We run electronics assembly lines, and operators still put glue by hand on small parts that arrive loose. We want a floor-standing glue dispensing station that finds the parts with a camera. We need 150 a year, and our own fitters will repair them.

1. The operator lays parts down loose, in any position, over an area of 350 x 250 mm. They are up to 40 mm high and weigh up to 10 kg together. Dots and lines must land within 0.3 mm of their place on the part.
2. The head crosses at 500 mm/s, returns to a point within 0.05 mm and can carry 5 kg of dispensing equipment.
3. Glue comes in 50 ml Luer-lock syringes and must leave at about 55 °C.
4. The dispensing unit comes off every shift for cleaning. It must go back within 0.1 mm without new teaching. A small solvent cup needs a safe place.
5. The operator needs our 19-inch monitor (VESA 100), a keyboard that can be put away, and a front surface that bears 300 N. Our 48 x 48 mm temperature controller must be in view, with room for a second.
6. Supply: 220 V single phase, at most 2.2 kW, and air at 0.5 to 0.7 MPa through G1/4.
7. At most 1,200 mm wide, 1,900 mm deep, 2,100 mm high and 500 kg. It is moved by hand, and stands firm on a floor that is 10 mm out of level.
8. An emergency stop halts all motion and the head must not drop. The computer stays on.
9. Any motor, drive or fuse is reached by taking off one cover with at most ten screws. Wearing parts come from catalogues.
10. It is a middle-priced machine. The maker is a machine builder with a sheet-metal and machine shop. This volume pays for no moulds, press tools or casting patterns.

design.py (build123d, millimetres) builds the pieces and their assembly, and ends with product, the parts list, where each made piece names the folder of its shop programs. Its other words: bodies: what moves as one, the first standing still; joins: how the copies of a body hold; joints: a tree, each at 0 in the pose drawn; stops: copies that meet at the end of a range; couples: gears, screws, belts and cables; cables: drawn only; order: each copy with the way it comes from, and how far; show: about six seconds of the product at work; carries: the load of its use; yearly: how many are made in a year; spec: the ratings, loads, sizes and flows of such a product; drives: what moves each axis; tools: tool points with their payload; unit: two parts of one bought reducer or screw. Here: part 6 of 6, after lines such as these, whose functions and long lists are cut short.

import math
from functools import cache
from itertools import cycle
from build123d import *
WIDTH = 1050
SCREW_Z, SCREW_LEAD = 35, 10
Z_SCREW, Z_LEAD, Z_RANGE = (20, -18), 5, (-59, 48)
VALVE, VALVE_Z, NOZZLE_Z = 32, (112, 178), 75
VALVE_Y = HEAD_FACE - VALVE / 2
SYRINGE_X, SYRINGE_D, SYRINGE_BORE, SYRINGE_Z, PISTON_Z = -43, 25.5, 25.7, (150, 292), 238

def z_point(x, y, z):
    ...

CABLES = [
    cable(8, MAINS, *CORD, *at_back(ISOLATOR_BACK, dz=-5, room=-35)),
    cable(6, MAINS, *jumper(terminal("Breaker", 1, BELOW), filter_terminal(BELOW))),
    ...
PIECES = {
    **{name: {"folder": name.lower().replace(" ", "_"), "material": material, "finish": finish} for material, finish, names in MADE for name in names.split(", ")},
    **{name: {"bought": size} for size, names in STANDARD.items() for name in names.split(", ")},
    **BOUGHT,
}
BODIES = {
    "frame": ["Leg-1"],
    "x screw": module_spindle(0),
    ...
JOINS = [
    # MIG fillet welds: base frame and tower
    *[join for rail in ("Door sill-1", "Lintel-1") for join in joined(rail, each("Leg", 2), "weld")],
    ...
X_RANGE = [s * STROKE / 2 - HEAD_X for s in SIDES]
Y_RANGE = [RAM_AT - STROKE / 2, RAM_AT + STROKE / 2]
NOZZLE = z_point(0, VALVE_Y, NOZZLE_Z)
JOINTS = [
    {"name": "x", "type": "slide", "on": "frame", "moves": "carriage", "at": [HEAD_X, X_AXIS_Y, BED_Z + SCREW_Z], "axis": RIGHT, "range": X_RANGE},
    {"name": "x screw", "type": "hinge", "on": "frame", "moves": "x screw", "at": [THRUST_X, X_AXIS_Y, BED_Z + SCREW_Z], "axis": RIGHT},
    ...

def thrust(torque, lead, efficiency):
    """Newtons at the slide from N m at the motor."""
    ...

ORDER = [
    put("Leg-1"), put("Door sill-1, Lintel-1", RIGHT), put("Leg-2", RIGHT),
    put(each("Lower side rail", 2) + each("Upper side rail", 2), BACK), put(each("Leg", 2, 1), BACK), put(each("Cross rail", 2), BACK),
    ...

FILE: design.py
product = {
    "name": "Panoramic vision glue dispenser",
    "yearly": 150,
    "pieces": PIECES,
    "bodies": BODIES,
    "joins": JOINS,
    "joints": JOINTS,
    "stops": [
        *[{"joint": "x", "at": at, "between": ["Slider-1", f"Buffer-{k}"]} for at, k in zip(X_RANGE, (1, 2))],
        *[{"joint": "y", "at": at, "between": ["Slider-2", f"Buffer-{k}"]} for at, k in zip(Y_RANGE, (4, 3))],
        *[{"joint": "z", "at": at, "between": ["Z slide-1", f"Z buffer-{k}"]} for at, k in zip(Z_RANGE, (1, 2))],
        {"joint": "left door", "at": 0, "between": ["Door-1", "Door catch-1"]}, {"joint": "right door", "at": 0, "between": ["Door-2", "Door catch-2"]},
    ],
    "couples": [
        {"follows": "x screw", "drive": "x", "ratio": -360 / SCREW_LEAD, "between": ["Ball screw-1", "Ball nut-1"], "unit": True},
        {"follows": "y screw", "drive": "y", "ratio": 360 / SCREW_LEAD, "between": ["Ball screw-2", "Ball nut-2"], "unit": True},
        {"follows": "z screw", "drive": "z", "ratio": -360 / Z_LEAD, "between": ["Z ball screw-1", "Z ball nut-1"], "unit": True},
        {"follows": "z rotor", "drive": "z screw", "between": ["Motor pulley-1", "Screw pulley-1"], "belt": "Z belt-1"},
    ],
    "drives": [
        {"joint": "x", "by": ["Servo stator-1", "Servo rotor-1"], "rated": thrust(1.27, SCREW_LEAD, 0.9), "peak": thrust(3.8, SCREW_LEAD, 0.9), "speed": 500},
        {"joint": "y", "by": ["Servo stator-2", "Servo rotor-2"], "rated": thrust(1.27, SCREW_LEAD, 0.9), "peak": thrust(3.8, SCREW_LEAD, 0.9), "speed": 500},
        {"joint": "z", "by": ["Z servo stator-1", "Z servo rotor-1"], "rated": thrust(0.32, Z_LEAD, 0.85), "peak": thrust(0.95, Z_LEAD, 0.85), "speed": 250,
            "brake": True},
        {"joint": "needle", "by": ["Valve body-1", "Valve needle-1"], "rated": 150, "peak": 210, "speed": 400},  # a 20 mm piston at 0.5 to 0.7 MPa
    ],
    "tools": [{"on": "Valve body-1", "at": NOZZLE, "payload_kg": 5}],
    "carries": [{"on": ["Work plate-1"], "newtons": 100}, {"on": ["Table top-1"], "newtons": 300}],
    "cables": CABLES,
    "order": ORDER,
    "show": [
        {"light": True, "seconds": 0.3}, {"move": {"x": -160, "y": 90, "z": 30}, "seconds": 0.9}, {"move": {"z": -55}, "seconds": 0.5},
        {"move": {"needle": 1}, "seconds": 0.1},
        {"move": {"y": 320}, "seconds": 0.8}, {"move": {"x": 184}, "seconds": 1}, {"move": {"y": 90}, "seconds": 0.8}, {"move": {"x": -160}, "seconds": 1},
        {"move": {"needle": 0}, "seconds": 0.1}, {"move": {"z": 30}, "seconds": 0.5}, {"move": {"x": 0, "y": 0, "z": 0}, "seconds": 0.8},
    ],
    "spec": {"grams": 400000, "size": [WIDTH, None, 1860], "volts": 220, "watts": 2200, "hot": {"Nozzle heater-1": 55, "Valve body-1": 45},
             "flows": [{"of": "glue", "bar": 3, "in": z_point(SYRINGE_X, VALVE_Y, SYRINGE_Z[0] + 20), "out": z_point(0, VALVE_Y, NOZZLE_Z + 1),
                 "open": {"needle": 1}, "shut": {"needle": 0}, "bore": 0.6}]},
}
